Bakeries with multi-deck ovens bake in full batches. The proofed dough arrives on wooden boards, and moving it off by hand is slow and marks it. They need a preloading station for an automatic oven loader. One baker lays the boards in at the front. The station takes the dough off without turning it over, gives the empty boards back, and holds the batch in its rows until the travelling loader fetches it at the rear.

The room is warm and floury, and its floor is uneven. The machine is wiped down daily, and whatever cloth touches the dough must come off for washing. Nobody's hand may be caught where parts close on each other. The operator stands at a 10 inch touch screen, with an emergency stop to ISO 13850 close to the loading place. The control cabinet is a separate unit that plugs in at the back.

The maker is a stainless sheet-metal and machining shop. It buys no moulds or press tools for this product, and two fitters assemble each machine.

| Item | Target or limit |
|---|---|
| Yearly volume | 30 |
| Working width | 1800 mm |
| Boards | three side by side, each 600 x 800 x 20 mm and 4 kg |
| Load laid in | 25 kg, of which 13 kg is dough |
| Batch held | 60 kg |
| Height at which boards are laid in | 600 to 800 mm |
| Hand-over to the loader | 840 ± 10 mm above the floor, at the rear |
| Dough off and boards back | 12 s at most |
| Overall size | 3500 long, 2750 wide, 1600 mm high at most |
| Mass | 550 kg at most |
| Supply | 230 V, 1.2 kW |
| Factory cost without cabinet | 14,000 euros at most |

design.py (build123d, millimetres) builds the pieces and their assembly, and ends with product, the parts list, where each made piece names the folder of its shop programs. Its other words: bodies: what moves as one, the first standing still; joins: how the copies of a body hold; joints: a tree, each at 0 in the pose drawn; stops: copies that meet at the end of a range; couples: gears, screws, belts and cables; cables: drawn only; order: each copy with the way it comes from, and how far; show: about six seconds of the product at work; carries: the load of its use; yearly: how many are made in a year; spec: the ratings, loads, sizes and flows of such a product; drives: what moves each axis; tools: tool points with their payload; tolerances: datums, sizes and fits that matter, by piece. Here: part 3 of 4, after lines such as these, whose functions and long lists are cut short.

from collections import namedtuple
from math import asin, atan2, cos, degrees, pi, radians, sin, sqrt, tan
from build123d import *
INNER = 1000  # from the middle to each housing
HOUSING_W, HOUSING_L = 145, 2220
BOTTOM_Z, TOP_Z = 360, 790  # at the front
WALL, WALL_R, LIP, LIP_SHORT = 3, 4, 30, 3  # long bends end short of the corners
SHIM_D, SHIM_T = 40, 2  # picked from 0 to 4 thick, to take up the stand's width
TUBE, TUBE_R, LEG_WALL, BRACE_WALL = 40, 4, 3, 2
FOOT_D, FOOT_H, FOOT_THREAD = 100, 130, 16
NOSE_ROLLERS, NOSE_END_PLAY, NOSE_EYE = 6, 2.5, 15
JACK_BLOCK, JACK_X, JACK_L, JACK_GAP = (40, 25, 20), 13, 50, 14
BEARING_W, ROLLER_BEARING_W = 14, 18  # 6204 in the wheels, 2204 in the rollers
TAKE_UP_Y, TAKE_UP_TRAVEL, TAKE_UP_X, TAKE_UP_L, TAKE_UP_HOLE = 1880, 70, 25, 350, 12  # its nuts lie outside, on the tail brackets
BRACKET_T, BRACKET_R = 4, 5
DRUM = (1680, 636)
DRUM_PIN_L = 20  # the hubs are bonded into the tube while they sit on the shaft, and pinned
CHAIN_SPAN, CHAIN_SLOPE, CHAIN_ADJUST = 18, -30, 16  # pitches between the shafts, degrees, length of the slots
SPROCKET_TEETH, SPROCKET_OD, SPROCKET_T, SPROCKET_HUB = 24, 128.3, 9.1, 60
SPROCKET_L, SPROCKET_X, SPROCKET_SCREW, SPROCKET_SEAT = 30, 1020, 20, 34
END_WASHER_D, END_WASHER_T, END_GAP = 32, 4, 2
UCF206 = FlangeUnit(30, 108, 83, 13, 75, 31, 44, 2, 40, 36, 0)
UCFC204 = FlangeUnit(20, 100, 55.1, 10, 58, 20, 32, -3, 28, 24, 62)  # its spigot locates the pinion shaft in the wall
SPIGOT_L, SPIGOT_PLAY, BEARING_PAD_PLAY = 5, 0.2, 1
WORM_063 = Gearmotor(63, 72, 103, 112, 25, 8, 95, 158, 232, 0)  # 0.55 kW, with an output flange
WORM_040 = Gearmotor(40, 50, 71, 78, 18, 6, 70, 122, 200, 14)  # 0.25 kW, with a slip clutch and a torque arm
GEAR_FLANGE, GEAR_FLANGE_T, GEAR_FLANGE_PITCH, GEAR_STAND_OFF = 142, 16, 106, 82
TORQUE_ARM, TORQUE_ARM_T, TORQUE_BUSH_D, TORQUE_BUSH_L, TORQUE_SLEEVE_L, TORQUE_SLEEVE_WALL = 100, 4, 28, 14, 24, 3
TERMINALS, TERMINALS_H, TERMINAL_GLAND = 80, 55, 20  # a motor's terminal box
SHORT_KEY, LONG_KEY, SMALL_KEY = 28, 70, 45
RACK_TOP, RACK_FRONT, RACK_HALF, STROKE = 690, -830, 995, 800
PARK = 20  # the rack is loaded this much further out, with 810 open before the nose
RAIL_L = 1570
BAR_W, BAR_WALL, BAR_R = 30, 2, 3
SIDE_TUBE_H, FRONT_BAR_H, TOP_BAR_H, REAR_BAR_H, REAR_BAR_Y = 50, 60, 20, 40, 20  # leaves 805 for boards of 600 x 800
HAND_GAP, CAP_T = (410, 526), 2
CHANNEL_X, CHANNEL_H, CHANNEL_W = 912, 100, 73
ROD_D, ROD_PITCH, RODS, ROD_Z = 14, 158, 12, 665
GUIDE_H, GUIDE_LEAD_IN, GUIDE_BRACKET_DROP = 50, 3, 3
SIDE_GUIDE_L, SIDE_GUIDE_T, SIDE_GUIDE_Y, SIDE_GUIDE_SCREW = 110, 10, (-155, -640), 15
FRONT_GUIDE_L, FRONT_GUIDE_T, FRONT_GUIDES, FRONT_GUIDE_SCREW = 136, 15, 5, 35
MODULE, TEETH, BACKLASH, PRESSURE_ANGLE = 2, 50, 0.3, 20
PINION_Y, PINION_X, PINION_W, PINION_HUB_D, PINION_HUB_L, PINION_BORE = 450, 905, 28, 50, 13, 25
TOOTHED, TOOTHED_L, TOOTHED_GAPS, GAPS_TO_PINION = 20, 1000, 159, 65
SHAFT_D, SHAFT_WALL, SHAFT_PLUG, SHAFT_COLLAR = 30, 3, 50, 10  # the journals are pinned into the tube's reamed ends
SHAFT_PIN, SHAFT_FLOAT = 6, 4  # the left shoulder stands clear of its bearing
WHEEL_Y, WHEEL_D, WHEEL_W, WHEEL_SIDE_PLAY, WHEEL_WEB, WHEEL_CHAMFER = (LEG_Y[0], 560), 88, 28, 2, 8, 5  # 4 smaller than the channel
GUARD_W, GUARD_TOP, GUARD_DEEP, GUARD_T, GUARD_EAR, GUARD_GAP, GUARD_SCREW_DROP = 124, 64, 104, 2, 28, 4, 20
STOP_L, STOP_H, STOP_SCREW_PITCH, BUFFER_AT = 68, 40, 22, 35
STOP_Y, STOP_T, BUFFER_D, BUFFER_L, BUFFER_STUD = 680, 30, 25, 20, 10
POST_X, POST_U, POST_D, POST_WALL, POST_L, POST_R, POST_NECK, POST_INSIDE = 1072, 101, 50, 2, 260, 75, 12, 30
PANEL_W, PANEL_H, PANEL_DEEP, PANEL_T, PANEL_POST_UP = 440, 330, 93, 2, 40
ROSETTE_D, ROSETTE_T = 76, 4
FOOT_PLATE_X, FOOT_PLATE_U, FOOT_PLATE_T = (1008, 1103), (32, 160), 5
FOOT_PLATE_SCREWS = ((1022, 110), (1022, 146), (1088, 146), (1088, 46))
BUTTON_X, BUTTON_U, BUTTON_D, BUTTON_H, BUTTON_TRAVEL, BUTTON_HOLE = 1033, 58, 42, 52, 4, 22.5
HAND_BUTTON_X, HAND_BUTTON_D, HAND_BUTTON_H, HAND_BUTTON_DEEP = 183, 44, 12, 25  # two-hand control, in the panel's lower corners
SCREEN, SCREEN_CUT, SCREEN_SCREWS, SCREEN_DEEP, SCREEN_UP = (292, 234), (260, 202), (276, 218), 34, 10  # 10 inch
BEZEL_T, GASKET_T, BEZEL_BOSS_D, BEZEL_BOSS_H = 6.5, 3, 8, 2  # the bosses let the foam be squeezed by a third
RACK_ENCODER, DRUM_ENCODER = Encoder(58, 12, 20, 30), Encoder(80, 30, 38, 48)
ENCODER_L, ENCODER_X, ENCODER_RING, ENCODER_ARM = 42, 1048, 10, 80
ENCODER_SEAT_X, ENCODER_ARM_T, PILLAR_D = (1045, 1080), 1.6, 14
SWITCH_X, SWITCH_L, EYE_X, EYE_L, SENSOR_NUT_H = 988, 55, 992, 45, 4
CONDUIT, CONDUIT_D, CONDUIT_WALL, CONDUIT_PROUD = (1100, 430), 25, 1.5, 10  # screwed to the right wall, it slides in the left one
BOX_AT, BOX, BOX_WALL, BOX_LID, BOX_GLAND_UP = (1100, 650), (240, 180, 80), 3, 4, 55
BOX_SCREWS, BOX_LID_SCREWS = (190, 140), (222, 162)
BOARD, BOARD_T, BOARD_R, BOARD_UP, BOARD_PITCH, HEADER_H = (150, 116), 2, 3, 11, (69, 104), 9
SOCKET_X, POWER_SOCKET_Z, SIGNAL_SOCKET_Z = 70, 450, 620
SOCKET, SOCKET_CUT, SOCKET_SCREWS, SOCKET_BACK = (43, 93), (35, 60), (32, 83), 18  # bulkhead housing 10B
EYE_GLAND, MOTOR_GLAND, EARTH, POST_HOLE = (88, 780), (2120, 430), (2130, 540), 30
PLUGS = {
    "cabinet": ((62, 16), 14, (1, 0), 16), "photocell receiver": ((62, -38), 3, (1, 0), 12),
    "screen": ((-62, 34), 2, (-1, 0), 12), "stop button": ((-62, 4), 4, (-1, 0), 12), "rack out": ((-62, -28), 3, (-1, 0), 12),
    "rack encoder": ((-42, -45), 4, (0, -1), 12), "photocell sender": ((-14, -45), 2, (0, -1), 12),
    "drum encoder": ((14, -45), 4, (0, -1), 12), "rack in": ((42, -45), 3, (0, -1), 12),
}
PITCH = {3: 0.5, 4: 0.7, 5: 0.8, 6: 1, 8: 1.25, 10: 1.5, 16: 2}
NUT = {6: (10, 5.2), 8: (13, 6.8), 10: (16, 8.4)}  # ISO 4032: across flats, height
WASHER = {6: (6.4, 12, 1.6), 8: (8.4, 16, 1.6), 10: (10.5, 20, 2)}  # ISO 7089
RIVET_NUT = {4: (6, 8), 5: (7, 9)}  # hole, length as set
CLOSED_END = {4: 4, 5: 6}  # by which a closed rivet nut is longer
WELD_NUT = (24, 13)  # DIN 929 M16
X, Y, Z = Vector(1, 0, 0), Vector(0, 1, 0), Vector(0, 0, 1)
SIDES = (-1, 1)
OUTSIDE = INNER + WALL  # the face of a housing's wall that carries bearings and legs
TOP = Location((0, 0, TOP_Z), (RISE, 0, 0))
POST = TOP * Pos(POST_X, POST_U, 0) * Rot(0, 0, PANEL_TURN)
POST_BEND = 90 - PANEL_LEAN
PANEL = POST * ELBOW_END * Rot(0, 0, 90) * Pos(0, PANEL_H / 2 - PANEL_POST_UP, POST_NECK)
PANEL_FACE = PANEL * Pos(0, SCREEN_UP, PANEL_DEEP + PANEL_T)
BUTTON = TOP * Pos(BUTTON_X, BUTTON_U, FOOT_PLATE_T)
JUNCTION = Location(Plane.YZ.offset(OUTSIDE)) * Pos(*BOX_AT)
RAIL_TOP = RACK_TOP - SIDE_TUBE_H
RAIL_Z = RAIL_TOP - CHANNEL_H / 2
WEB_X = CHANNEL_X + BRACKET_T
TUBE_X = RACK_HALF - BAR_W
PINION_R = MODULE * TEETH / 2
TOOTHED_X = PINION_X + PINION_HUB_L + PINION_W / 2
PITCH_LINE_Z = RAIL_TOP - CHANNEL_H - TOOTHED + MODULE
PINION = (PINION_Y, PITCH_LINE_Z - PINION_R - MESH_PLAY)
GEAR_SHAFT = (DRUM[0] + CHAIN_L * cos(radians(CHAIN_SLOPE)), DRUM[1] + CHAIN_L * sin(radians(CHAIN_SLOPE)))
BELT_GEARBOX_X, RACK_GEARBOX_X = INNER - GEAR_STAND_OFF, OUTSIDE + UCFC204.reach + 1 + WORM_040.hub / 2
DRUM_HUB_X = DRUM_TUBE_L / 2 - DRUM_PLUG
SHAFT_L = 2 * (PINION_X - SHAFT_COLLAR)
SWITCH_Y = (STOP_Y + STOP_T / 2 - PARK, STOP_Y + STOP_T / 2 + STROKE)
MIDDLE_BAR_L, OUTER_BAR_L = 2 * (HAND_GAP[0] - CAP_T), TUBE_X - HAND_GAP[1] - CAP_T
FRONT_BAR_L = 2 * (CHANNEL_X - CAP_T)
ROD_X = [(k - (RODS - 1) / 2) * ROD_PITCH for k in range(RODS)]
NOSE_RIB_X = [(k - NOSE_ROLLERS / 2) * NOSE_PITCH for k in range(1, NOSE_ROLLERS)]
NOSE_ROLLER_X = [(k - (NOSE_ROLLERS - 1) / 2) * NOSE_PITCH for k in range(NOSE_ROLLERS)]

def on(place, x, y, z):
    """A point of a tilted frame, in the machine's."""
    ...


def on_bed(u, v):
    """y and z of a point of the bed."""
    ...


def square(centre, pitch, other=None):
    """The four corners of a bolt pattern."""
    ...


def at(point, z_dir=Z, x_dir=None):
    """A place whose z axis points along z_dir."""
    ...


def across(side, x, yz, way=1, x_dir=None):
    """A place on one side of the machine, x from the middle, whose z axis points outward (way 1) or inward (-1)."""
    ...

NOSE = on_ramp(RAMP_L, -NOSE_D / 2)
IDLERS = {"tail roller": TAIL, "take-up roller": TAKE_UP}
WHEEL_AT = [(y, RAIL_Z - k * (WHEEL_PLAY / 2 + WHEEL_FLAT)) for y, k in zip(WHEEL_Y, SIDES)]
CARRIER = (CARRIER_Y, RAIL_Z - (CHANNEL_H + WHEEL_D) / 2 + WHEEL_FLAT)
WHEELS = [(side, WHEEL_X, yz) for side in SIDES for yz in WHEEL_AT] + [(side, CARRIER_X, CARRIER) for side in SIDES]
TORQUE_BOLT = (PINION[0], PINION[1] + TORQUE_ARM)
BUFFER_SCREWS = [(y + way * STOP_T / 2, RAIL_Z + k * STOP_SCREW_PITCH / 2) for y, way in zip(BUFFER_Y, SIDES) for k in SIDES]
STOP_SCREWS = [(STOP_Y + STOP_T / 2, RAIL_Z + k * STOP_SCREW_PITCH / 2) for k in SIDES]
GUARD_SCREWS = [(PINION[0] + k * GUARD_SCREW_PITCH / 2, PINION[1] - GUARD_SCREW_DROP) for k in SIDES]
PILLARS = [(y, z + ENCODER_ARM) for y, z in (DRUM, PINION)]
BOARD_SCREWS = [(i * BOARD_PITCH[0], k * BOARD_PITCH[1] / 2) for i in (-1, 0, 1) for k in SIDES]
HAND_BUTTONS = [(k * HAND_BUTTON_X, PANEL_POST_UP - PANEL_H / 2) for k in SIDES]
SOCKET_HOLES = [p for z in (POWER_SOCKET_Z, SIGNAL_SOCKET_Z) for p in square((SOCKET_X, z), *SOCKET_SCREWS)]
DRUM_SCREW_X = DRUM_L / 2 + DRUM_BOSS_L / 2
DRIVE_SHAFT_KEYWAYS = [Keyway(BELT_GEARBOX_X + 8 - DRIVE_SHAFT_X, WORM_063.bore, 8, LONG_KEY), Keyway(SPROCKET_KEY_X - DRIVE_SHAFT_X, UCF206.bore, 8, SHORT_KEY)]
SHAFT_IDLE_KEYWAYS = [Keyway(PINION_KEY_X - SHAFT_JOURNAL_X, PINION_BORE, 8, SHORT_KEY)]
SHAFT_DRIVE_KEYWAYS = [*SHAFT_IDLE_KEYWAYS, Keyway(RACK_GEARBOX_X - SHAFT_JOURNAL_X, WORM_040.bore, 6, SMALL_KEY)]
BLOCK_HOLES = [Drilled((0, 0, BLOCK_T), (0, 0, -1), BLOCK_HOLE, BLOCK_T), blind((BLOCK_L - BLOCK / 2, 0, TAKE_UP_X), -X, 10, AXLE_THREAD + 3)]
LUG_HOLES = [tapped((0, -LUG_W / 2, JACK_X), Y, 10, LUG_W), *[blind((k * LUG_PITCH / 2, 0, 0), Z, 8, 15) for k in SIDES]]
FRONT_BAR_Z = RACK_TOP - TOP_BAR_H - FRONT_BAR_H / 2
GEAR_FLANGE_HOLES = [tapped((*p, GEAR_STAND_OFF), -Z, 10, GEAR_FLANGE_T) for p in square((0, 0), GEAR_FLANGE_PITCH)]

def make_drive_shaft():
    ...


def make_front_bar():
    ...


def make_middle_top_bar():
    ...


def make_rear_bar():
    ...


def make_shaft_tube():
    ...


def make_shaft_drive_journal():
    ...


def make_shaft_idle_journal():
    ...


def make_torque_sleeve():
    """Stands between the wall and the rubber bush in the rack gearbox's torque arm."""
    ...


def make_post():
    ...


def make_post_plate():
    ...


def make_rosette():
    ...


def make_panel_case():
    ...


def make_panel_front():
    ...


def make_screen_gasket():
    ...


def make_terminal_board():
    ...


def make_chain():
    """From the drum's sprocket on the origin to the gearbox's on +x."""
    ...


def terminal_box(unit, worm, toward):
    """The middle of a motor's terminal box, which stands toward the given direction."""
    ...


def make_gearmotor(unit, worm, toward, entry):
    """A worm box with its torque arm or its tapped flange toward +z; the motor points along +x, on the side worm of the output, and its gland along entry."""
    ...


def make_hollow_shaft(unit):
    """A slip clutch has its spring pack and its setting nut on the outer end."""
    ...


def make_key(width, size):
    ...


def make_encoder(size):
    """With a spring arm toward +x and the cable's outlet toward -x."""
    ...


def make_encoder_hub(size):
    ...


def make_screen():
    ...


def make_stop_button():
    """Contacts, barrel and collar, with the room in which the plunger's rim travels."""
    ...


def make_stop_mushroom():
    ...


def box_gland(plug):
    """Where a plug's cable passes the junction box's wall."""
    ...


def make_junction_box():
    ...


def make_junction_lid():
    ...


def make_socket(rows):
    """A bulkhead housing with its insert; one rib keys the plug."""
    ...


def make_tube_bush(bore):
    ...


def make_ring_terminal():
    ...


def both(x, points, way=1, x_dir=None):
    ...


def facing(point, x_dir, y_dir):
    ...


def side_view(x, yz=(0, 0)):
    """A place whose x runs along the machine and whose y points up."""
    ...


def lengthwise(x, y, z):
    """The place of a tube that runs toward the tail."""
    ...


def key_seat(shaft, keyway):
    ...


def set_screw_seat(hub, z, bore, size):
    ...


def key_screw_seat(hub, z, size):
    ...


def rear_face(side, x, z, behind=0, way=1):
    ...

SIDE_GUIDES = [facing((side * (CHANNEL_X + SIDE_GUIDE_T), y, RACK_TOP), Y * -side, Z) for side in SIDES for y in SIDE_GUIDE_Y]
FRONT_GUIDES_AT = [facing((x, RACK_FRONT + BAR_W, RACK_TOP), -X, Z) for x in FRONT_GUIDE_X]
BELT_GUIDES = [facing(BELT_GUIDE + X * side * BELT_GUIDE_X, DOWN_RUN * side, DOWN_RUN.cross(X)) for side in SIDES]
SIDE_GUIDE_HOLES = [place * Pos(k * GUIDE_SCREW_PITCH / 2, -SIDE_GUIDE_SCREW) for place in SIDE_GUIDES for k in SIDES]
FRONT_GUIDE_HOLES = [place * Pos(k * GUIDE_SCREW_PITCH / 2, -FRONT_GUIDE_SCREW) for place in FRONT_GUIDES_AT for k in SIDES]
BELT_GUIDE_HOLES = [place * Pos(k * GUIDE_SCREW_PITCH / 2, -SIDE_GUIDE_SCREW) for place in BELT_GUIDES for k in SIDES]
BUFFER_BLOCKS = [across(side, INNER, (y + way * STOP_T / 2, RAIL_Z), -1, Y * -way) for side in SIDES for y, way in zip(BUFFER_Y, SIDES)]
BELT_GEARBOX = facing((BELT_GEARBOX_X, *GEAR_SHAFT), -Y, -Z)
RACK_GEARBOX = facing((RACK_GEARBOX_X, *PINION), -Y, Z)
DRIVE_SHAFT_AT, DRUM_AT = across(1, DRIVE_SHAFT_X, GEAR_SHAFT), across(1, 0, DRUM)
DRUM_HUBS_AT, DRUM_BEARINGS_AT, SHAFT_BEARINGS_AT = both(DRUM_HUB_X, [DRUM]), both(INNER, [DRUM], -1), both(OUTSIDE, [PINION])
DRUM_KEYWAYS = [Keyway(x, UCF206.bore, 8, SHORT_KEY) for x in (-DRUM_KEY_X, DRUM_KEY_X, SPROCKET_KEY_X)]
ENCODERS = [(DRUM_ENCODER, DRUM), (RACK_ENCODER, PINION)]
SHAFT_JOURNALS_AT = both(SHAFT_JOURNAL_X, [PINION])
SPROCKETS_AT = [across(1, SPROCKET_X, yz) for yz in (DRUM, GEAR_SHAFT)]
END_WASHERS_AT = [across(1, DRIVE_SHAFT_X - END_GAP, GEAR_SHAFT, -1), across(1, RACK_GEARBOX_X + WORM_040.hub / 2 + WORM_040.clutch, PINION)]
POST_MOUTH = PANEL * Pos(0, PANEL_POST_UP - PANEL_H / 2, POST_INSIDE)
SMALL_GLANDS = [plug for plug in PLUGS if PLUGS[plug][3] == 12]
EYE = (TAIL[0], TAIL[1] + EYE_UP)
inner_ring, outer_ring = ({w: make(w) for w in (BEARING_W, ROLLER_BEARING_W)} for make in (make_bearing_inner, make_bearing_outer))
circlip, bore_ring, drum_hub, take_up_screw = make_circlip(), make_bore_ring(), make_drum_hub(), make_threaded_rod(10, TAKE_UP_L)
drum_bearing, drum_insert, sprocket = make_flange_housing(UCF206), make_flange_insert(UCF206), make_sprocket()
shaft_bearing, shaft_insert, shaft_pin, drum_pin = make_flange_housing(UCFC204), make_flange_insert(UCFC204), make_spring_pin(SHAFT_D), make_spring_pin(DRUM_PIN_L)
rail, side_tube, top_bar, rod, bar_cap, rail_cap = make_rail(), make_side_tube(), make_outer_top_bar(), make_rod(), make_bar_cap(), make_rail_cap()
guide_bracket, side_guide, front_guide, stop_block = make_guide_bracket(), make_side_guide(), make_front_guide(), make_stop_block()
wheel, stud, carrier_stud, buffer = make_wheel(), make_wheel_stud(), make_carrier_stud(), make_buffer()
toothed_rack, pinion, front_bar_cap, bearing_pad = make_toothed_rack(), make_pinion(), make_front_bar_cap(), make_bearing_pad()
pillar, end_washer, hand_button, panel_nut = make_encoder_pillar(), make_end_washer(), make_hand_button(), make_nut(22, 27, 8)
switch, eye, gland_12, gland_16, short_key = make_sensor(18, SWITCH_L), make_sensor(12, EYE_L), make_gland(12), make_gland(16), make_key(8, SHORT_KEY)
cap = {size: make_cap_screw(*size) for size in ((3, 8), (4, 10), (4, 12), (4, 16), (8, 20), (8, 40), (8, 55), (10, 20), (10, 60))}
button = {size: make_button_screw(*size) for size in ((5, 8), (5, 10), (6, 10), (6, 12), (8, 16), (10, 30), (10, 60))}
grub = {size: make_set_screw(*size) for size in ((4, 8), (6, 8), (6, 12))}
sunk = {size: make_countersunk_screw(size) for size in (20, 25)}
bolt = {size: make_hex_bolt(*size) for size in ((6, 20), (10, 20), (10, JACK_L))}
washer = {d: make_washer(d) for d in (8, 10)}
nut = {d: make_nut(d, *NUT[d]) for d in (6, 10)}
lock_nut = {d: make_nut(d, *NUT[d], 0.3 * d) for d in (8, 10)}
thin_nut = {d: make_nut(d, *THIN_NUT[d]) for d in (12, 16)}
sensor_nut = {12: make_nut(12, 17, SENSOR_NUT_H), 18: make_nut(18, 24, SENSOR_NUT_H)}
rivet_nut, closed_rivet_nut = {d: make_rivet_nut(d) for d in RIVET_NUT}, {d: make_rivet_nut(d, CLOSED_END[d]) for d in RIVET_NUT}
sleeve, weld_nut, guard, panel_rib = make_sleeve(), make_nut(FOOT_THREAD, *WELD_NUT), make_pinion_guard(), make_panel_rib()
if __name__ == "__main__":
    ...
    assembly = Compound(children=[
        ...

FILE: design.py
        *[set_screw_seat(place, DRUM_SCREW_X - DRUM_HUB_X, UCF206.bore, 12) * grub[6, 12] for place in DRUM_HUBS_AT],  # Drum set screw
        *[key_screw_seat(place, DRUM_SCREW_X - DRUM_HUB_X, 8) * grub[6, 8] for place in DRUM_HUBS_AT],  # Drum key screw
        *[place * drum_bearing for place in DRUM_BEARINGS_AT],  # Drum bearing
        *[place * drum_insert for place in DRUM_BEARINGS_AT],  # Drum bearing insert
        *[set_screw_seat(place, UCF206.screw, UCF206.bore, 8) * grub[6, 8] for place in DRUM_BEARINGS_AT],  # Bearing set screw
        *[place * button[10, 30] for place in both(OUTSIDE, square(DRUM, UCF206.pitch))],  # Drum bearing bolt
        *[place * lock_nut[10] for place in both(INNER - UCF206.foot, square(DRUM, UCF206.pitch), -1)],  # Drum bearing nut

        BELT_GEARBOX * make_gearmotor(WORM_063, 1, -Z, -X),  # Belt gearmotor-1
        across(1, BELT_GEARBOX_X, GEAR_SHAFT) * make_hollow_shaft(WORM_063),  # Belt gearmotor output-1
        *[across(1, OUTSIDE, p) * washer[10] for p in square(GEAR_SHAFT, GEAR_FLANGE_PITCH)],  # Belt gearmotor washer
        *[across(1, OUTSIDE + WASHER[10][2], p) * bolt[10, 20] for p in square(GEAR_SHAFT, GEAR_FLANGE_PITCH)],  # Belt gearmotor bolt
        DRIVE_SHAFT_AT * make_drive_shaft(),  # Drive shaft-1
        key_seat(DRIVE_SHAFT_AT, DRIVE_SHAFT_KEYWAYS[0]) * make_key(8, LONG_KEY),  # Belt gearmotor key-1
        *[place * sprocket for place in SPROCKETS_AT],  # Sprocket
        *[key_seat(*seat) * short_key for seat in ((DRUM_AT, DRUM_KEYWAYS[2]), (DRIVE_SHAFT_AT, DRIVE_SHAFT_KEYWAYS[1]))],  # Sprocket key
        *[set_screw_seat(place, SPROCKET_SCREW, UCF206.bore, 12) * grub[6, 12] for place in SPROCKETS_AT],  # Sprocket set screw
        *[key_screw_seat(place, SPROCKET_SCREW, 12) * grub[6, 12] for place in SPROCKETS_AT],  # Sprocket set screw
        side_view(SPROCKET_X + SPROCKET_T / 2, DRUM) * Rot(0, 0, CHAIN_SLOPE) * make_chain(),  # Chain-1
        *[place * end_washer for place in END_WASHERS_AT],  # End washer
        *[place * Pos(0, 0, END_WASHER_T) * cap[8, 20] for place in END_WASHERS_AT],  # End screw with thread lock

        *[at((side * CHANNEL_X, RACK_FRONT, RAIL_Z), Y, X * side) * rail for side in SIDES],  # Rail
        *[at((side * (TUBE_X + BAR_W / 2), RACK_FRONT, RAIL_TOP + SIDE_TUBE_H / 2), Y, X * side) * side_tube for side in SIDES],  # Side tube
        *[at((side * (RACK_HALF + CHANNEL_X) / 2, y, RAIL_TOP + SIDE_TUBE_H / 2), Y) * rail_cap for side in SIDES for y in (RACK_FRONT - CAP_T, RACK_FRONT + RAIL_L)],  # Rail cap
        side_view(-FRONT_BAR_L / 2, (RACK_FRONT + BAR_W / 2, FRONT_BAR_Z)) * make_front_bar(),  # Front bar-1
        *[place * front_bar_cap for place in both(FRONT_BAR_L / 2, [(RACK_FRONT + BAR_W / 2, FRONT_BAR_Z)], 1, Y)],  # Front bar cap
        side_view(-MIDDLE_BAR_L / 2, (RACK_FRONT + BAR_W / 2, RACK_TOP - TOP_BAR_H / 2)) * make_middle_top_bar(),  # Middle top bar-1
        *[across(side, TUBE_X, (RACK_FRONT + BAR_W / 2, RACK_TOP - TOP_BAR_H / 2), -1, Y * -side) * top_bar for side in SIDES],  # Outer top bar
        *[across(side, x, (RACK_FRONT + BAR_W / 2, RACK_TOP - TOP_BAR_H / 2), 1, Y) * bar_cap for side in SIDES for x in (HAND_GAP[0] - CAP_T, HAND_GAP[1])],  # Bar cap
        side_view(-TUBE_X, (REAR_BAR_Y + BAR_W / 2, RACK_TOP - REAR_BAR_H / 2)) * make_rear_bar(),  # Rear bar-1
        *[lengthwise(x, RACK_FRONT + BAR_W, ROD_Z) * rod for x in ROD_X],  # Rod
        *[facing((side * (CHANNEL_X + SIDE_GUIDE_T), y, RACK_TOP - GUIDE_BRACKET_DROP), X * side, -Z) * guide_bracket for side in SIDES for y in SIDE_GUIDE_Y],  # Guide bracket
        *[place * side_guide for place in SIDE_GUIDES + BELT_GUIDES],  # Side guide
        *[place * Pos(0, 0, SIDE_GUIDE_T) * sunk[20] for place in SIDE_GUIDE_HOLES + BELT_GUIDE_HOLES],  # Side guide screw with thread lock
        *[place * front_guide for place in FRONT_GUIDES_AT],  # Front guide
        *[place * Pos(0, 0, FRONT_GUIDE_T) * sunk[25] for place in FRONT_GUIDE_HOLES],  # Front guide screw with thread lock
        *[place * rivet_nut[5] for place in SIDE_GUIDE_HOLES],  # Guide rivet nut
        *[place * closed_rivet_nut[5] for place in FRONT_GUIDE_HOLES],  # Front bar rivet nut
        *[at((side * TOOTHED_X, PINION_Y - GAPS_TO_PINION * pi * MODULE, PITCH_LINE_Z), -Z, Y) * toothed_rack for side in SIDES],  # Toothed rack
        *[place * stop_block for place in BUFFER_BLOCKS + both(WEB_X, [(STOP_Y + STOP_T / 2, RAIL_Z)], 1, Y)],  # Stop block
        *[place * button[6, 12] for place in both(OUTSIDE, BUFFER_SCREWS) + both(CHANNEL_X, STOP_SCREWS, -1)],  # Stop screw with thread lock
        *[place * at((STOP_T / 2, 0, BUFFER_AT), X) * buffer for place in BUFFER_BLOCKS],  # Buffer

        *[across(side, x, yz) * wheel for side, x, yz in WHEELS],  # Wheel
        *[across(side, x + WHEEL_WEB, yz) * outer_ring[BEARING_W] for side, x, yz in WHEELS],  # Wheel bearing outer
        *[across(side, x + WHEEL_WEB, yz) * inner_ring[BEARING_W] for side, x, yz in WHEELS],  # Wheel bearing inner
        *[across(side, x + WHEEL_WEB, yz, -1) * circlip for side, x, yz in WHEELS],  # Circlip
        *[across(side, x + WHEEL_WEB + BEARING_W, yz) * bore_ring for side, x, yz in WHEELS],  # Wheel circlip
        *[place * stud for place in both(INNER - SHIM_T, WHEEL_AT, -1)],  # Wheel stud
        *[place * cap[10, 60] for place in both(OUTSIDE + TUBE, WHEEL_AT)],  # Wheel bolt
        *[place * carrier_stud for place in both(INNER, [CARRIER], -1)],  # Carrier stud
        *[place * washer[10] for place in both(OUTSIDE, [CARRIER])],  # Carrier washer
        *[place * cap[10, 20] for place in both(OUTSIDE + WASHER[10][2], [CARRIER])],  # Carrier screw

        across(1, -SHAFT_L / 2, PINION) * make_shaft_tube(),  # Shaft tube-1
        SHAFT_JOURNALS_AT[0] * make_shaft_idle_journal(),  # Shaft idle journal-1
        SHAFT_JOURNALS_AT[1] * make_shaft_drive_journal(),  # Shaft drive journal-1
        *[place * at((-SHAFT_D / 2, 0, SHAFT_PLUG / 2), X) * shaft_pin for place in SHAFT_JOURNALS_AT],  # Shaft pin
        *[place * shaft_bearing for place in SHAFT_BEARINGS_AT],  # Shaft bearing
        *[place * shaft_insert for place in SHAFT_BEARINGS_AT],  # Shaft bearing insert
        *[set_screw_seat(place, UCFC204.screw, UCFC204.bore, 8) * grub[6, 8] for place in SHAFT_BEARINGS_AT],  # Bearing set screw
        *[place * bearing_pad for place in both(INNER, [PINION], -1)],  # Bearing pad
        *[place * button[10, 30] for place in both(OUTSIDE + UCFC204.foot, square(PINION, UCFC204.pitch))],  # Shaft bearing bolt
        *[place * lock_nut[10] for place in both(OUTSIDE - SPIGOT_L, square(PINION, UCFC204.pitch), -1)],  # Shaft bearing nut
        *[place * pinion for place in both(PINION_X, [PINION])],  # Pinion
        *[key_seat(place, SHAFT_IDLE_KEYWAYS[0]) * short_key for place in SHAFT_JOURNALS_AT],  # Pinion key
        *[set_screw_seat(place, PINION_HUB_L / 2, PINION_BORE, 12) * grub[6, 12] for place in both(PINION_X, [PINION])],  # Pinion set screw
        *[across(side, INNER - GUARD_DEEP, PINION, 1, Y * side) * guard for side in SIDES],  # Pinion guard
        *[place * button[5, 10] for place in both(INNER - GUARD_T, GUARD_SCREWS, -1)],  # Guard screw
        *[place * rivet_nut[5] for place in both(INNER, GUARD_SCREWS, -1)],  # Guard rivet nut
        RACK_GEARBOX * make_gearmotor(WORM_040, 1, Y, -X),  # Rack gearmotor-1
        across(1, RACK_GEARBOX_X, PINION) * make_hollow_shaft(WORM_040),  # Rack gearmotor output-1
        key_seat(SHAFT_JOURNALS_AT[1], SHAFT_DRIVE_KEYWAYS[1]) * make_key(6, SMALL_KEY),  # Rack gearmotor key-1
        across(1, OUTSIDE, TORQUE_BOLT) * make_torque_sleeve(),  # Torque sleeve-1
        across(1, OUTSIDE + TORQUE_SLEEVE_L + TORQUE_BUSH_L, TORQUE_BOLT) * cap[8, 55],  # Torque bolt-1
        across(1, INNER, TORQUE_BOLT, -1) * lock_nut[8],  # Torque nut-1

        across(-1, ENCODER_X + ENCODER_RING, DRUM) * make_encoder(DRUM_ENCODER),  # Drum encoder-1
        across(-1, ENCODER_X, DRUM) * make_encoder_hub(DRUM_ENCODER),  # Drum encoder hub-1
        across(-1, ENCODER_X + ENCODER_RING, PINION) * make_encoder(RACK_ENCODER),  # Rack encoder-1
        across(-1, ENCODER_X, PINION) * make_encoder_hub(RACK_ENCODER),  # Rack encoder hub-1
        *[set_screw_seat(across(-1, ENCODER_X, yz), ENCODER_RING / 2, size.bore, 8) * grub[4, 8] for size, yz in ENCODERS],  # Encoder set screw
        *[across(-1, OUTSIDE, yz) * pillar for yz in PILLARS],  # Encoder pillar
        *[across(-1, x, yz, way) * button[6, 10] for x, way in ((INNER, -1), (ENCODER_X + ENCODER_RING + ENCODER_ARM_T, 1)) for yz in PILLARS],  # Pillar screw
        *[across(1, SWITCH_X, (y, RAIL_Z)) * switch for y in SWITCH_Y],  # End switch
        *[across(1, x, (y, RAIL_Z), way) * sensor_nut[18] for x, way in ((INNER, -1), (OUTSIDE, 1)) for y in SWITCH_Y],  # End switch nut
        across(-1, EYE_X, EYE) * eye,  # Photocell sender-1
        across(1, EYE_X, EYE) * eye,  # Photocell receiver-1
        *[place * sensor_nut[12] for place in both(INNER, [EYE], -1) + both(INNER + BRACKET_T, [EYE])],  # Photocell nut

        POST * make_post(),  # Post-1
        TOP * Pos(POST_X, POST_U, 0) * make_post_plate(),  # Post plate-1
        *[TOP * at((*p, -WALL), -Z) * button[5, 8] for p in FOOT_PLATE_SCREWS],  # Post screw
        TOP * at((POST_X, POST_U, -WALL), -Z) * make_tube_bush(POST_HOLE),  # Housing bush-1
        POST_MOUTH * make_tube_bush(POST_D - 2 * POST_WALL),  # Post bush-1
        PANEL * Pos(0, PANEL_POST_UP - PANEL_H / 2, -ROSETTE_T) * make_rosette(),  # Rosette-1
        PANEL * make_panel_case(),  # Panel case-1
        *[PANEL * facing((side * POST_D / 2, 0, PANEL_T), Y * side, Z) * panel_rib for side in SIDES],  # Panel rib
        PANEL * Pos(0, 0, PANEL_DEEP) * make_panel_front(),  # Panel front-1
        PANEL_FACE * make_screen_gasket(),  # Screen gasket-1
        PANEL_FACE * Pos(0, 0, BEZEL_BOSS_H) * make_screen(),  # Touch screen-1
        *[PANEL_FACE * Pos(*p, BEZEL_BOSS_H + BEZEL_T) * cap[4, 16] for p in square((0, 0), *SCREEN_SCREWS)],  # Screen screw
        *[PANEL_FACE * Pos(*p) * closed_rivet_nut[4] for p in square((0, 0), *SCREEN_SCREWS)],  # Screen rivet nut
        BUTTON * make_stop_button(),  # Stop button-1
        BUTTON * make_stop_mushroom(),  # Stop button mushroom-1
        BUTTON * at((0, 0, -FOOT_PLATE_T), -Z) * panel_nut,  # Stop button nut-1
        *[PANEL * Pos(*p, PANEL_DEEP + PANEL_T) * hand_button for p in HAND_BUTTONS],  # Hand button
        *[PANEL * at((*p, PANEL_DEEP), -Z) * panel_nut for p in HAND_BUTTONS],  # Hand button nut

        JUNCTION * make_junction_box(),  # Junction box-1
        JUNCTION * Pos(0, 0, BOX[2]) * make_junction_lid(),  # Junction lid-1
        JUNCTION * Pos(0, 0, BOARD_UP) * make_terminal_board(),  # Terminal board-1
        *[JUNCTION * Pos(*p, BOX_WALL) * cap[4, 10] for p in square((0, 0), *BOX_SCREWS)],  # Box screw
        *[JUNCTION * Pos(*p) * rivet_nut[4] for p in square((0, 0), *BOX_SCREWS)],  # Box rivet nut
        *[JUNCTION * Pos(*p, BOX[2] + BOX_LID) * cap[4, 12] for p in square((0, 0), *BOX_LID_SCREWS)],  # Lid screw
        *[JUNCTION * Pos(*p, BOARD_UP + BOARD_T) * cap[3, 8] for p in BOARD_SCREWS],  # Board screw
        *[JUNCTION * box_gland(plug) * gland_12 for plug in SMALL_GLANDS],  # Small gland
        *[rear_face(side, *EYE_GLAND) * gland_12 for side in SIDES],  # Small gland
        *[JUNCTION * box_gland(plug) * at((0, 0, -BOX_WALL), -Z) * thin_nut[12] for plug in SMALL_GLANDS],  # Small gland nut
        *[rear_face(side, *EYE_GLAND, -WALL, -1) * thin_nut[12] for side in SIDES],  # Small gland nut
        JUNCTION * box_gland("cabinet") * gland_16,  # Large gland-1
        across(1, INNER, MOTOR_GLAND, -1) * gland_16,  # Large gland-2
        JUNCTION * box_gland("cabinet") * at((0, 0, -BOX_WALL), -Z) * thin_nut[16],  # Large gland nut-1
        across(1, OUTSIDE, MOTOR_GLAND) * thin_nut[16],  # Large gland nut-2

        rear_face(1, SOCKET_X, POWER_SOCKET_Z) * make_socket(2),  # Power socket-1
        rear_face(1, SOCKET_X, SIGNAL_SOCKET_Z) * make_socket(4),  # Signal socket-1
        *[rear_face(1, *p, 4) * cap[4, 12] for p in SOCKET_HOLES],  # Socket screw
        *[rear_face(1, *p) * rivet_nut[4] for p in SOCKET_HOLES],  # Socket rivet nut
        across(1, INNER, EARTH, -1) * bolt[6, 20],  # Earth stud-1
        *[across(1, OUTSIDE + x, EARTH) * nut[6] for x in (0, NUT[6][1] + 1)],  # Earth nut
        across(1, OUTSIDE + NUT[6][1], EARTH, 1, -Z) * make_ring_terminal(),  # Earth terminal-1
    ])


# ======== The product's description


def n(piece, *numbers):
    """The names of some copies of a piece."""
    return [f"{piece}-{k}" for k in numbers or (1,)]


def every(piece, count):
    return n(piece, *range(1, count + 1))


def half(piece, count, side):
    """The left or the right copies of a piece that both sides have."""
    return every(piece, count)[count // 2:] if side > 0 else every(piece, count)[:count // 2]


def pairs(first, second, how):
    """Joins copy to copy; a shorter list shares its copies out evenly."""
    most = max(len(first), len(second))
    return [[first[k * len(first) // most], second[k * len(second) // most], how] for k in range(most)]


def made(piece, material="stainless steel 304", finish="brushed stainless steel"):
    return {piece: {"folder": piece.lower().replace(" ", "_").replace("-", "_"), "material": material, "finish": finish}}


def thread(d, pitch, start, end, male=False):
    return {"male": male, "d": d, "pitch": pitch, "from": list(start), "to": list(end)}


def female(start, along, d, size, pitch=None):
    return thread(d, pitch or PITCH[d], Vector(*start), Vector(*start) + Vector(along) * size)


def unit(name, finish, material, grams, *threads):
    return {"bought": name, "finish": finish, "material": material, "grams": grams, **({"threads": list(threads)} if threads else {})}


def insert_thread(size):
    return female((-size.ring / 2, 0, size.screw), X, 6, (size.ring - size.bore) / 2)


STAINLESS_PIECES = [
    "Leg", "Leg plug", "Leg cap", "Sleeve", "Long brace", "Cross brace", "Left housing", "Right housing", "Left cover", "Right cover", "Housing rib", "Shim",
    "Bed spacer", "Jack block", "Jack lug", "Tail bracket", "Conduit", "Conduit flange", "Bed cheek", "Bed tube", "Nose rib", "Nose shaft", "Nose roller",
    "Nose plate", "Bed sheet", "Edge strip", "Roller tube", "Roller hub", "Stub axle", "Take-up block", "Guide pillar", "Drum tube", "Drum hub",
    "Drive shaft", "End washer", "Rail", "Side tube", "Rail cap", "Front bar", "Front bar cap", "Middle top bar", "Outer top bar", "Bar cap", "Rear bar", "Rod",
    "Guide bracket", "Toothed rack", "Stop block", "Wheel stud", "Carrier stud", "Shaft tube", "Shaft idle journal", "Shaft drive journal", "Torque sleeve",
    "Bearing pad", "Encoder pillar", "Pinion guard", "Post", "Post plate", "Rosette", "Panel case", "Panel rib", "Panel front", "Rear guard", "Front guard",
]
# Set screws, axle screws, wheel bolts and the belt gearmotor's bolts get thread lock too;
# take-up nuts and jack screws get food-grade paste against galling.
STANDARD_PIECES = {
    "Foot nut": "ISO4035 M16", "Leg bolt": "ISO7380 M10x60", "Leg nut": "ISO7040 M10", "Cover screw": "ISO7380 M5x10",
    "Rear guard screw": "ISO7380 M5x10", "Front guard screw": "ISO7380 M5x10",
    "Bed washer": "ISO7089 M8", "Bed screw": "ISO4762 M8x20", "Front bed screw": "ISO4762 M8x40", "Lug screw": "ISO7380 M8x16",
    "Jack screw": f"ISO4017 M10x{JACK_L}", "Jack nut": "ISO4032 M10", "Tail bolt": "ISO4762 M8x20", "Tail nut": "ISO7040 M8", "Conduit screw": "ISO7380 M5x8",
    "Axle screw": "ISO4762 M10x20", "Take-up axle screw": "ISO4762 M10x60", "Take-up screw": f"ROD M10x{TAKE_UP_L}", "Take-up washer": "ISO7089 M10",
    "Take-up nut": "ISO4032 M10", "Take-up lock nut": "ISO4032 M10", "Guide pillar screw": "ISO7380 M5x10", "Drum set screw": "ISO4026 M6x12", "Drum key screw": "ISO4026 M6x8",
    "Bearing set screw": "ISO4026 M6x8", "Drum bearing bolt": "ISO7380 M10x30", "Drum bearing nut": "ISO7040 M10",
    "Belt gearmotor washer": "ISO7089 M10", "Belt gearmotor bolt": "ISO4017 M10x20",
    "Sprocket set screw": "ISO4026 M6x12", "End screw with thread lock": "ISO4762 M8x20",
    "Side guide screw with thread lock": "ISO10642 M5x20", "Front guide screw with thread lock": "ISO10642 M5x25", "Stop screw with thread lock": "ISO7380 M6x12",
    "Wheel bolt": "ISO4762 M10x60", "Carrier washer": "ISO7089 M10", "Carrier screw": "ISO4762 M10x20",
    "Pinion set screw": "ISO4026 M6x12", "Guard screw": "ISO7380 M5x10",
    "Shaft bearing bolt": "ISO7380 M10x30", "Shaft bearing nut": "ISO7040 M10",
    "Torque bolt": "ISO4762 M8x55", "Torque nut": "ISO7040 M8", "Encoder set screw": "ISO4026 M4x8", "Pillar screw": "ISO7380 M6x10",
    "Post screw": "ISO7380 M5x8", "Screen screw": "ISO4762 M4x16", "Box screw": "ISO4762 M4x10", "Lid screw": "ISO4762 M4x12", "Board screw": "ISO4762 M3x8",
    "Small gland nut": "ISO4035 M12x1.5", "Large gland nut": "ISO4035 M16x1.5", "Socket screw": "ISO4762 M4x12",
    "Earth stud": "ISO4017 M6x20", "Earth nut": "ISO4032 M6", "Wheel bearing outer": "BEARING 6204", "Wheel bearing inner": "BEARING 6204",
}
STAINLESS, GREEN = "stainless steel 304", "#1fa86a plastic"
BELT_MOTOR = "worm gear motor 063, 40:1, three-phase 230 V 0.55 kW 1400 rpm, 100 Nm, with thermal protector"
RACK_MOTOR = "worm gear motor 040, 40:1, three-phase 230 V 0.25 kW 1400 rpm, 43 Nm, with thermal protector, torque arm and slip clutch set to 7.5 Nm"
ENCODER = "incremental encoder {0.d}, hollow shaft {0.bore}, 1024 pulses, 24 V"
ROLLER_BEARING = "self-aligning ball bearing 2204-2RS, 20 x 47 x 18, stainless"
STOP_BUTTON = "emergency stop button 22 mm, latching, two opening contacts 24 V"
JUNCTION_BOX = "junction box 240 x 180"
DRUM_UNIT, SHAFT_UNIT = "flange ball bearing unit UCF206, stainless, sealed", "piloted flange ball bearing unit UCFC204, stainless, sealed"

PIECES = {
    **{name: entry for piece in STAINLESS_PIECES for name, entry in made(piece).items()},
    **made("Side guide", "HDPE", GREEN), **made("Front guide", "HDPE", GREEN), **made("Wheel", "acetal (POM)", "white plastic"),
    **made("Pinion", "phosphor bronze", "bronze"), **made("Screen gasket", "foam", "black rubber"), **made("Terminal board", "FR4", "green plastic"),
    **{piece: {"bought": name, "material": STAINLESS, "finish": "stainless steel"} for piece, name in STANDARD_PIECES.items()},
    "Small gland": {"bought": "GLAND M12", "finish": "grey plastic"},
    "Large gland": {"bought": "GLAND M16", "finish": "grey plastic"},
    **{f"{use} rivet nut": unit(f"thin-head rivet nut M{d}", "stainless steel", STAINLESS, grams, female((0, 0, 0), -Z, d, RIVET_NUT[d][1]))
       for d, grams, uses in ((5, 1.4, ("Cover", "Guide", "Guard", "Rear guard", "Front guard")), (4, 1, ("Box", "Socket"))) for use in uses},
    **{f"{use} rivet nut": unit(f"thin-head rivet nut M{d}, closed end", "stainless steel", STAINLESS, grams, female((0, 0, 0), -Z, d, RIVET_NUT[d][1] + CLOSED_END[d] / 2))
       for d, grams, use in ((5, 2.4, "Front bar"), (4, 1.6, "Screen"))},
    "Weld nut": unit("hexagon weld nut DIN 929 M16", "stainless steel", STAINLESS, 29, female((0, 0, 0), Z, FOOT_THREAD, WELD_NUT[1])),
    "Levelling foot": unit("levelling foot 100, stem M16", "stainless steel", STAINLESS, 650, thread(FOOT_THREAD, 2, (0, 0, FOOT_H), (0, 0, 34), True)),
    "Belt": unit("bakery conveyor belt 1800 x 2, polyester and cotton canvas, with a flat plastic spiral lace and its pin", "#f4f2e8 fabric", "fabric", 15000),
    "Nose bush": unit("flanged plain bush 8 x 12 x 10, bore C11 once fitted, food grade, dry running", "white plastic", "acetal (POM)", 1.2),
    "Roller bearing outer": unit(ROLLER_BEARING, "steel", "stainless steel 420", 100),
    "Roller bearing inner": unit(ROLLER_BEARING, "steel", "stainless steel 420", 45),
    "Drum lagging": unit("drum lagging strip 5 thick, diamond profile, food grade", "white rubber", "rubber NBR", 3300),
    "Drum shaft": unit("keyed shafting 30 h9, keyway DIN 6885, cut to length", "stainless steel", STAINLESS, 11400),
    "Drum bearing": unit(DRUM_UNIT, "stainless steel", STAINLESS, 900),
    "Drum bearing insert": unit(DRUM_UNIT, "steel", "stainless steel 420", 200, insert_thread(UCF206)),
    "Shaft bearing": unit(SHAFT_UNIT, "stainless steel", STAINLESS, 600),
    "Shaft bearing insert": unit(SHAFT_UNIT, "steel", "stainless steel 420", 110, insert_thread(UCFC204)),
    "Belt gearmotor": unit(BELT_MOTOR, "#2f5f9e paint", "aluminium A380", 15300, *[female(hole.at, hole.along, hole.d, hole.thread) for hole in GEAR_FLANGE_HOLES]),
    "Belt gearmotor output": unit(BELT_MOTOR, "steel", "steel C45", 650),
    "Rack gearmotor": unit(RACK_MOTOR, "#2f5f9e paint", "aluminium A380", 6850),
    "Rack gearmotor output": unit(RACK_MOTOR, "steel", "steel C45", 700),
    "Sprocket": unit("sprocket 10B-1, 24 teeth, hardened, bore 30 with keyway", "zinc steel", "steel C45", 1100,
                     *[female((k * SPROCKET_HUB / 2, 0, SPROCKET_SCREW), X * -k, 6, 15) for k in SIDES]),
    "Chain": unit("roller chain ISO 10B-1, 15.875 mm pitch, 60 links, hardened and nickel plated", "steel", "steel C45", 900),
    "Belt gearmotor key": unit(f"parallel key DIN 6885 A 8x7x{LONG_KEY}", "steel", STAINLESS, 30),
    "Rack gearmotor key": unit(f"parallel key DIN 6885 A 6x6x{SMALL_KEY}", "steel", STAINLESS, 12),
    **{f"{use} key": unit(f"parallel key DIN 6885 A 8x7x{SHORT_KEY}", "steel", STAINLESS, 12) for use in ("Sprocket", "Drum", "Pinion")},
    "Shaft pin": unit(f"spring pin ISO 8752 {SHAFT_PIN}x{SHAFT_D}", "stainless steel", "stainless spring steel 301", 4),
    "Drum pin": unit(f"spring pin ISO 8752 {SHAFT_PIN}x{DRUM_PIN_L}", "stainless steel", "stainless spring steel 301", 3),
    "Wheel circlip": unit("circlip DIN 472 47x1.75", "stainless steel", "stainless spring steel 301", 7),
    "Conduit bush": unit("rubber cable bush for a tube bore of 22", "black rubber", "rubber EPDM", 2),
    "Housing bush": unit("rubber cable bush for a hole of 30", "black rubber", "rubber EPDM", 3),
    "Post bush": unit("rubber cable bush for a tube bore of 46", "black rubber", "rubber EPDM", 6),
    "Circlip": unit("circlip DIN 471 20x1.2", "stainless steel", "stainless spring steel 301", 2),
    "Buffer": unit("rubber buffer 25 x 20, stud M6", "black rubber", "rubber NBR", 20, thread(6, 1, (0, 0, 0), (0, 0, -BUFFER_STUD), True)),
    **{f"{use} encoder": unit(ENCODER.format(size), "dark grey paint", "aluminium A380", grams) for use, size, grams in (("Drum", DRUM_ENCODER, 400), ("Rack", RACK_ENCODER, 240))},
    **{f"{use} encoder hub": unit(ENCODER.format(size), "steel", STAINLESS, grams, female((-size.ring / 2, 0, ENCODER_RING / 2), X, 4, (size.ring - size.bore) / 2))
       for use, size, grams in (("Drum", DRUM_ENCODER, 180), ("Rack", RACK_ENCODER, 60))},
    "End switch": unit("inductive end switch M18, 8 mm range on all metals, PNP 24 V", "stainless steel", STAINLESS, 60, thread(18, 1, (0, 0, 3), (0, 0, SWITCH_L - 8), True)),
    "End switch nut": unit("sensor nut M18x1", "stainless steel", STAINLESS, 8, female((0, 0, 0), Z, 18, SENSOR_NUT_H, 1)),
    "Photocell sender": unit("through-beam photocell M12, sender 24 V", "stainless steel", STAINLESS, 25, thread(12, 1, (0, 0, 3), (0, 0, EYE_L - 8), True)),
    "Photocell receiver": unit("through-beam photocell M12, receiver PNP 24 V", "stainless steel", STAINLESS, 25, thread(12, 1, (0, 0, 3), (0, 0, EYE_L - 8), True)),
    "Photocell nut": unit("sensor nut M12x1", "stainless steel", STAINLESS, 4, female((0, 0, 0), Z, 12, SENSOR_NUT_H, 1)),
    "Touch screen": unit("touch screen 10 inch, 24 V 12 W, Ethernet", "black plastic", "PC-ABS V0", 1300),
    "Stop button": unit(STOP_BUTTON, "black plastic", "PA6 V0", 40, thread(22, 1.5, (0, 0, -2), (0, 0, -22), True)),
    "Stop button mushroom": unit(STOP_BUTTON, "#d0342c plastic", "PA6", 20),
    "Hand button": unit("capacitive two-hand button 22 mm, one opening and one closing contact 24 V", "black plastic", "PA6 V0", 60, thread(22, 1.5, (0, 0, 0), (0, 0, -20), True)),
    **{f"{use} button nut": unit("panel nut M22x1.5", "black plastic", "PA6", 3, female((0, 0, 0), Z, 22, 8, 1.5)) for use in ("Stop", "Hand")},
    "Junction box": unit(JUNCTION_BOX, "light grey plastic", "PC V0", 420,
                         *[female((*p, BOX[2]), -Z, 4, 14) for p in square((0, 0), *BOX_LID_SCREWS)],
                         *[female((*p, BOARD_UP), -Z, 3, 9) for p in BOARD_SCREWS]),
    "Junction lid": unit("clear lid for a " + JUNCTION_BOX, "clear", "PC V0", 190),
    "Power socket": unit("bulkhead socket connector 10B for both motors, 10 pins and earth, 230 V 16 A", "grey paint", "aluminium A380", 190),
    "Signal socket": unit("bulkhead socket connector 10B, signal and Ethernet modules, 24 V", "grey paint", "aluminium A380", 190),
    "Earth terminal": unit("ring terminal M6", "brass", "copper", 2),
}

for piece, holes in (("Jack lug", LUG_HOLES), ("Take-up block", BLOCK_HOLES)):
    PIECES[piece]["threads"] = [female(hole.at, hole.along, hole.d, hole.thread) for hole in holes if hole.thread]

NOSE_BODIES = [f"nose roller {k}" for k in range(1, NOSE_ROLLERS + 1)]
BODIES = {
    "frame": every("Leg", 4),
    "drum": [*n("Drum tube"), *n("Drum lagging"), *every("Drum hub", 2), *every("Drum pin", 4), *n("Drum shaft"), *every("Drum key", 2), *every("Drum set screw", 2),
             *every("Drum key screw", 2), *every("Drum bearing insert", 2), *every("Bearing set screw", 2), *n("Sprocket"), *n("Sprocket key"),
             *n("Sprocket set screw", 1, 3), *n("Drum encoder hub"), *n("Encoder set screw")],
    "belt gear shaft": [*n("Belt gearmotor output"), *n("Drive shaft"), *n("Belt gearmotor key"), *n("Sprocket", 2), *n("Sprocket key", 2),
                        *n("Sprocket set screw", 2, 4), *n("End washer"), *n("End screw with thread lock")],
    **{name: [*n("Roller tube", k), *n("Roller hub", 2 * k - 1, 2 * k), *n("Roller bearing outer", 2 * k - 1, 2 * k)] for k, name in enumerate(IDLERS, 1)},
    **{name: [*n("Nose roller", k), *n("Nose bush", 2 * k - 1, 2 * k)] for k, name in enumerate(NOSE_BODIES, 1)},
    "rack": [*every("Rail", 2), *every("Side tube", 2), *every("Rail cap", 4), *n("Front bar"), *every("Front bar cap", 2), *n("Middle top bar"),
             *every("Outer top bar", 2), *every("Bar cap", 4), *n("Rear bar"), *every("Rod", RODS), *every("Guide bracket", 4), *every("Side guide", 4),
             *every("Side guide screw with thread lock", 8), *every("Guide rivet nut", 8), *every("Front guide", FRONT_GUIDES),
             *every("Front guide screw with thread lock", 2 * FRONT_GUIDES), *every("Front bar rivet nut", 2 * FRONT_GUIDES),
             *every("Toothed rack", 2), *n("Stop block", 5, 6), *n("Stop screw with thread lock", 9, 10, 11, 12)],
    "pinion shaft": [*n("Shaft tube"), *n("Shaft idle journal"), *n("Shaft drive journal"), *every("Shaft pin", 2), *every("Pinion", 2), *every("Pinion key", 2),
                     *every("Pinion set screw", 2), *every("Shaft bearing insert", 2), *n("Bearing set screw", 3, 4), *n("Rack gearmotor output"),
                     *n("Rack gearmotor key"), *n("End washer", 2), *n("End screw with thread lock", 2), *n("Rack encoder hub"), *n("Encoder set screw", 2)],
    **{f"wheel {k}": [*n("Wheel", k), *n("Wheel bearing outer", k), *n("Wheel circlip", k)] for k in range(1, len(WHEELS) + 1)},
    "stop button": n("Stop button mushroom"),
}

JOURNALS = ["Shaft idle journal-1", "Shaft drive journal-1"]
STUDS = every("Wheel stud", 4) + every("Carrier stud", 2)
HOUSINGS = ["Left housing-1", "Right housing-1"]
# All welds are TIG, and ground flush where they show; sheets on tubes and the toothed racks are stitch welded from below.
# Vent holes are welded shut once a weldment is cool, before it is pickled; they are drawn open
# The corners of housings, covers and panel case are welded shut; guide brackets are welded from behind, clear of their pads.
# Pieces and weldments too long for the passivating bath are cleaned with pickling paste.
JOINS = [
    *pairs(every("Leg plug", 4), every("Leg", 4), "weld"),
    *pairs(every("Weld nut", 4), every("Leg plug", 4), "weld"),
    *pairs(every("Sleeve", 12), every("Leg", 4), "weld"), *pairs(n("Sleeve", 13, 14), every("Housing rib", 2), "weld"),
    *pairs(every("Long brace", 2), every("Leg", 4), "weld"),
    *pairs(every("Cross brace", 4), n("Leg", 1, 2), "weld"), *pairs(every("Cross brace", 4), n("Leg", 3, 4), "weld"),
    *pairs(every("Housing rib", 2), HOUSINGS, "weld"), *pairs(every("Leg cap", 4), HOUSINGS, "weld"), *pairs(every("Bearing pad", 2), HOUSINGS, "weld"),
    *pairs(every("Bed spacer", 8), every("Bed cheek", 2), "weld"),
    ["Conduit flange-1", "Conduit-1", "weld"],
    *[[other, cheek, "weld"] for other in every("Bed tube", 5) + n("Nose plate") for cheek in every("Bed cheek", 2)],
    *[[rib, other, "weld"] for rib in every("Nose rib", len(NOSE_RIB_X)) for other in ("Bed tube-1", "Nose plate-1")],
    ["Nose plate-1", "Bed tube-1", "weld"],
    *pairs(n("Bed tube", 1, 2, 3, 3, 4, 5), every("Bed sheet", 2), "weld"),
    *[[strip, sheet, "weld"] for strip in every("Edge strip", 2) for sheet in n("Nose plate") + every("Bed sheet", 2)],
    *pairs(every("Nose bush", 2 * NOSE_ROLLERS), every("Nose roller", NOSE_ROLLERS), "press"),
    *pairs(every("Roller hub", 4), every("Roller tube", 2), "glue"),
    *pairs(every("Roller bearing outer", 4), every("Roller hub", 4), "press"),
    *pairs(every("Drum hub", 2), n("Drum tube"), "glue"),
    *pairs(every("Drum pin", 4), every("Drum hub", 2), "press"), *pairs(every("Drum pin", 4), n("Drum tube"), "press"),
    ["Drum lagging-1", "Drum tube-1", "glue"],
    *pairs(every("Side tube", 2), every("Rail", 2), "weld"),
    *pairs(every("Toothed rack", 2), every("Rail", 2), "weld"),
    *pairs(every("Rail cap", 4), every("Side tube", 2), "weld"), *pairs(n("Rail cap", 1, 3), every("Outer top bar", 2), "weld"),
    *pairs(every("Front bar cap", 2), n("Front bar"), "weld"), *pairs(every("Front bar cap", 2), every("Rail", 2), "weld"),
    *pairs(every("Side tube", 2), n("Rear bar"), "weld"),
    *pairs(every("Outer top bar", 2), every("Side tube", 2), "weld"),
    *pairs(every("Outer top bar", 2) + n("Middle top bar"), n("Front bar"), "weld"),
    *pairs(n("Bar cap", 1, 3), n("Middle top bar"), "weld"), *pairs(n("Bar cap", 2, 4), every("Outer top bar", 2), "weld"),
    *pairs(every("Rod", RODS), n("Front bar"), "weld"), *pairs(every("Rod", RODS), n("Rear bar"), "weld"),
    *pairs(every("Guide bracket", 4), every("Side tube", 2), "weld"), *pairs(every("Guide bracket", 4), every("Rail", 2), "weld"),
    *pairs(every("Wheel bearing outer", 6), every("Wheel", 6), "press"),
    *pairs(every("Wheel bearing inner", 6), STUDS, "press"),
    *pairs(every("Circlip", 6), STUDS, "snap"), *pairs(every("Wheel circlip", 6), every("Wheel", 6), "snap"),
    *pairs(every("Conduit bush", 2), n("Conduit"), "press"), ["Post bush-1", "Post-1", "press"], ["Housing bush-1", "Right housing-1", "press"],
    *pairs(every("Shaft pin", 2), JOURNALS, "press"), *pairs(every("Shaft pin", 2), n("Shaft tube"), "press"),
    *pairs(["Post plate-1", "Rosette-1"], n("Post"), "weld"),
    *pairs(["Rosette-1", "Panel front-1", *every("Panel rib", 2)], n("Panel case"), "weld"), *pairs(every("Panel rib", 2), n("Post"), "weld"),
    # Rivet nuts are pulled up with a setting tool until they bulge behind the sheet
    *pairs(every("Cover rivet nut", 16), HOUSINGS, "crimp"), *pairs(every("Guard rivet nut", 4), HOUSINGS, "crimp"),
    *pairs(every("Rear guard rivet nut", 4), HOUSINGS, "crimp"), *pairs(every("Front guard rivet nut", 4), HOUSINGS, "crimp"),
    *pairs(every("Box rivet nut", 4) + every("Socket rivet nut", 8), HOUSINGS[1:], "crimp"), *pairs(every("Screen rivet nut", 4), n("Panel front"), "crimp"),
    *pairs(every("Guide rivet nut", 8), every("Guide bracket", 4), "crimp"), *pairs(every("Front bar rivet nut", 2 * FRONT_GUIDES), n("Front bar"), "crimp"),
]


def hinge(name, body, yz, x=0):
    return {"name": name, "type": "hinge", "on": "frame", "moves": body, "at": [x, *yz], "axis": [-1, 0, 0]}


JOINTS = [
    hinge("belt", "drum", DRUM),
    {"name": "rack", "type": "slide", "on": "frame", "moves": "rack", "at": [0, WHEEL_Y[0], RAIL_Z], "axis": [0, 1, 0], "range": [-PARK, STROKE]},
    hinge("belt gear shaft", "belt gear shaft", GEAR_SHAFT, BELT_GEARBOX_X),
    hinge("pinion shaft", "pinion shaft", PINION),
    *[hinge(name, name, yz) for name, yz in IDLERS.items()],
    *[hinge(name, name, on_bed(*NOSE), x) for name, x in zip(NOSE_BODIES, NOSE_ROLLER_X)],
    *[hinge(f"wheel {k}", f"wheel {k}", yz, side * (x + WHEEL_W / 2)) for k, (side, x, yz) in enumerate(WHEELS, 1)],
    {"name": "stop button", "type": "slide", "on": "frame", "moves": "stop button", "at": BUTTON.position, "axis": BUTTON.z_axis.direction,
     "range": [-BUTTON_TRAVEL, 0], "holds_by": ["Stop button-1", "Stop button mushroom-1"]},
]
COUPLES = [
    {"follows": "belt gear shaft", "drive": "belt", "between": n("Sprocket", 2, 1), "belt": "Chain-1"},
    *[{"follows": name, "drive": "belt", "between": [f"Roller tube-{k}", "Drum lagging-1"], "belt": "Belt-1", "crossed": k > 1} for k, name in enumerate(IDLERS, 1)],
    *[{"follows": name, "drive": "belt", "between": [f"Nose roller-{k}", "Drum lagging-1"], "belt": "Belt-1"} for k, name in enumerate(NOSE_BODIES, 1)],
    {"follows": "pinion shaft", "drive": "rack", "ratio": degrees(1 / PINION_R), "between": ["Pinion-2", "Toothed rack-2"]},
    # Early in the stroke the rear wheels hold the rails down; late in it the carriers bear them
    *[{"follows": f"wheel {k}", "drive": "rack", "between": [f"Wheel-{k}", *half("Rail", 2, side)], "friction": True} for k, (side, *_) in enumerate(WHEELS, 1)],
]


def cable(d, *corners, finish="grey rubber"):
    """A cable along straight runs, with bends of three and a half diameters' radius."""
    points = [Vector(p) for p in corners]
    ways = [(b - a).normalized() for a, b in zip(points, points[1:])]
    through = [["frame", points[0], ways[0]]]
    for corner, before, after in zip(points[1:], ways, ways[1:]):
        lead = 3.5 * d * tan(radians(before.get_angle(after)) / 2)
        through += [["frame", corner - before * lead, before], ["frame", corner + after * lead, after]]
    return {"d": d, "finish": finish, "through": [*through, ["frame", points[-1], ways[-1]]]}


def from_plug(plug, run=60):
    """From a plug on the board, out through its gland."""
    (a, b), *_ = PLUGS[plug]
    return [on(JUNCTION, a, b, BOARD_UP + BOARD_T + HEADER_H), on(JUNCTION, a, b, BOX_GLAND_UP), on(JUNCTION * box_gland(plug), 0, 0, run)]


def in_tray(d, x, start, end):
    """A cable's lane on the floor of a housing."""
    return [(x, y, BOTTOM_Z + WALL + d / 2 + 0.5) for y in (start, end)]


def up_the_post(d, x, start, off, level):
    """Along the tray, up the post beside its middle, and into the panel as far as level."""
    elbow = POST_L + POST_R * tan(radians(POST_BEND / 2))
    return [*in_tray(d, x, start, 150), (x, 150, 600), on(POST, 0, off, -70), on(POST, 0, off, elbow), on(PANEL, off, PANEL_POST_UP - PANEL_H / 2, level)]


def to_screen(x, start, off):
    level = PANEL_DEEP - SCREEN_DEEP / 2
    return [*up_the_post(6, x, start, off, level), on(PANEL, off, SCREEN_UP + 1 - SCREEN_CUT[1] / 2, level)]


def to_hand_button(x, start, off):
    place, level = HAND_BUTTONS[off > 0], PANEL_DEEP / 2 + 3
    return [*up_the_post(5, x, start, off, level), on(PANEL, *place, level), on(PANEL, *place, PANEL_DEEP + PANEL_T - HAND_BUTTON_DEEP)]


def through_conduit(d, plug, dy, dz, lane, end):
    """From the box down into the conduit, across the machine, and along the left housing's tray."""
    x, y, z = OUTSIDE + BOX_GLAND_UP - 10 * (dz > 0), CONDUIT[0] + dy, CONDUIT[1] + dz
    return [*from_plug(plug, 40), (x, y, z + 40), (x, y, z), (-lane, y, z), *in_tray(d, -lane, y, end)]


def to_photocell(side, y):
    x, z = side * (INNER + EYE_GLAND[0]), EYE_GLAND[1]
    return [(x, y, z), (x, EYE[0], z), (x, *EYE), (side * (EYE_X + EYE_L), *EYE)]


def to_encoder(plug, dy, size, shaft):
    x = ENCODER_X + ENCODER_RING + ENCODER_L / 2
    return [*through_conduit(6, plug, dy, -2, x, shaft[0]), (-x, shaft[0], shaft[1] - size.d / 2 - 12)]


def to_switch(x, y):
    return [(x, y, RAIL_Z), (SWITCH_X + SWITCH_L, y, RAIL_Z)]


def from_socket(z, dx, dz, to):
    return [(INNER + SOCKET_X + dx, y, z + dz) for y in (HOUSING_L - SOCKET_BACK, to)]


BELT_TERMINALS = on(BELT_GEARBOX, *terminal_box(WORM_063, 1, -Z)) + Y * (TERMINALS / 2 + TERMINAL_GLAND)
RACK_TERMINALS = on(RACK_GEARBOX, *terminal_box(WORM_040, 1, Y)) + Y * (TERMINALS / 2 + TERMINAL_GLAND)
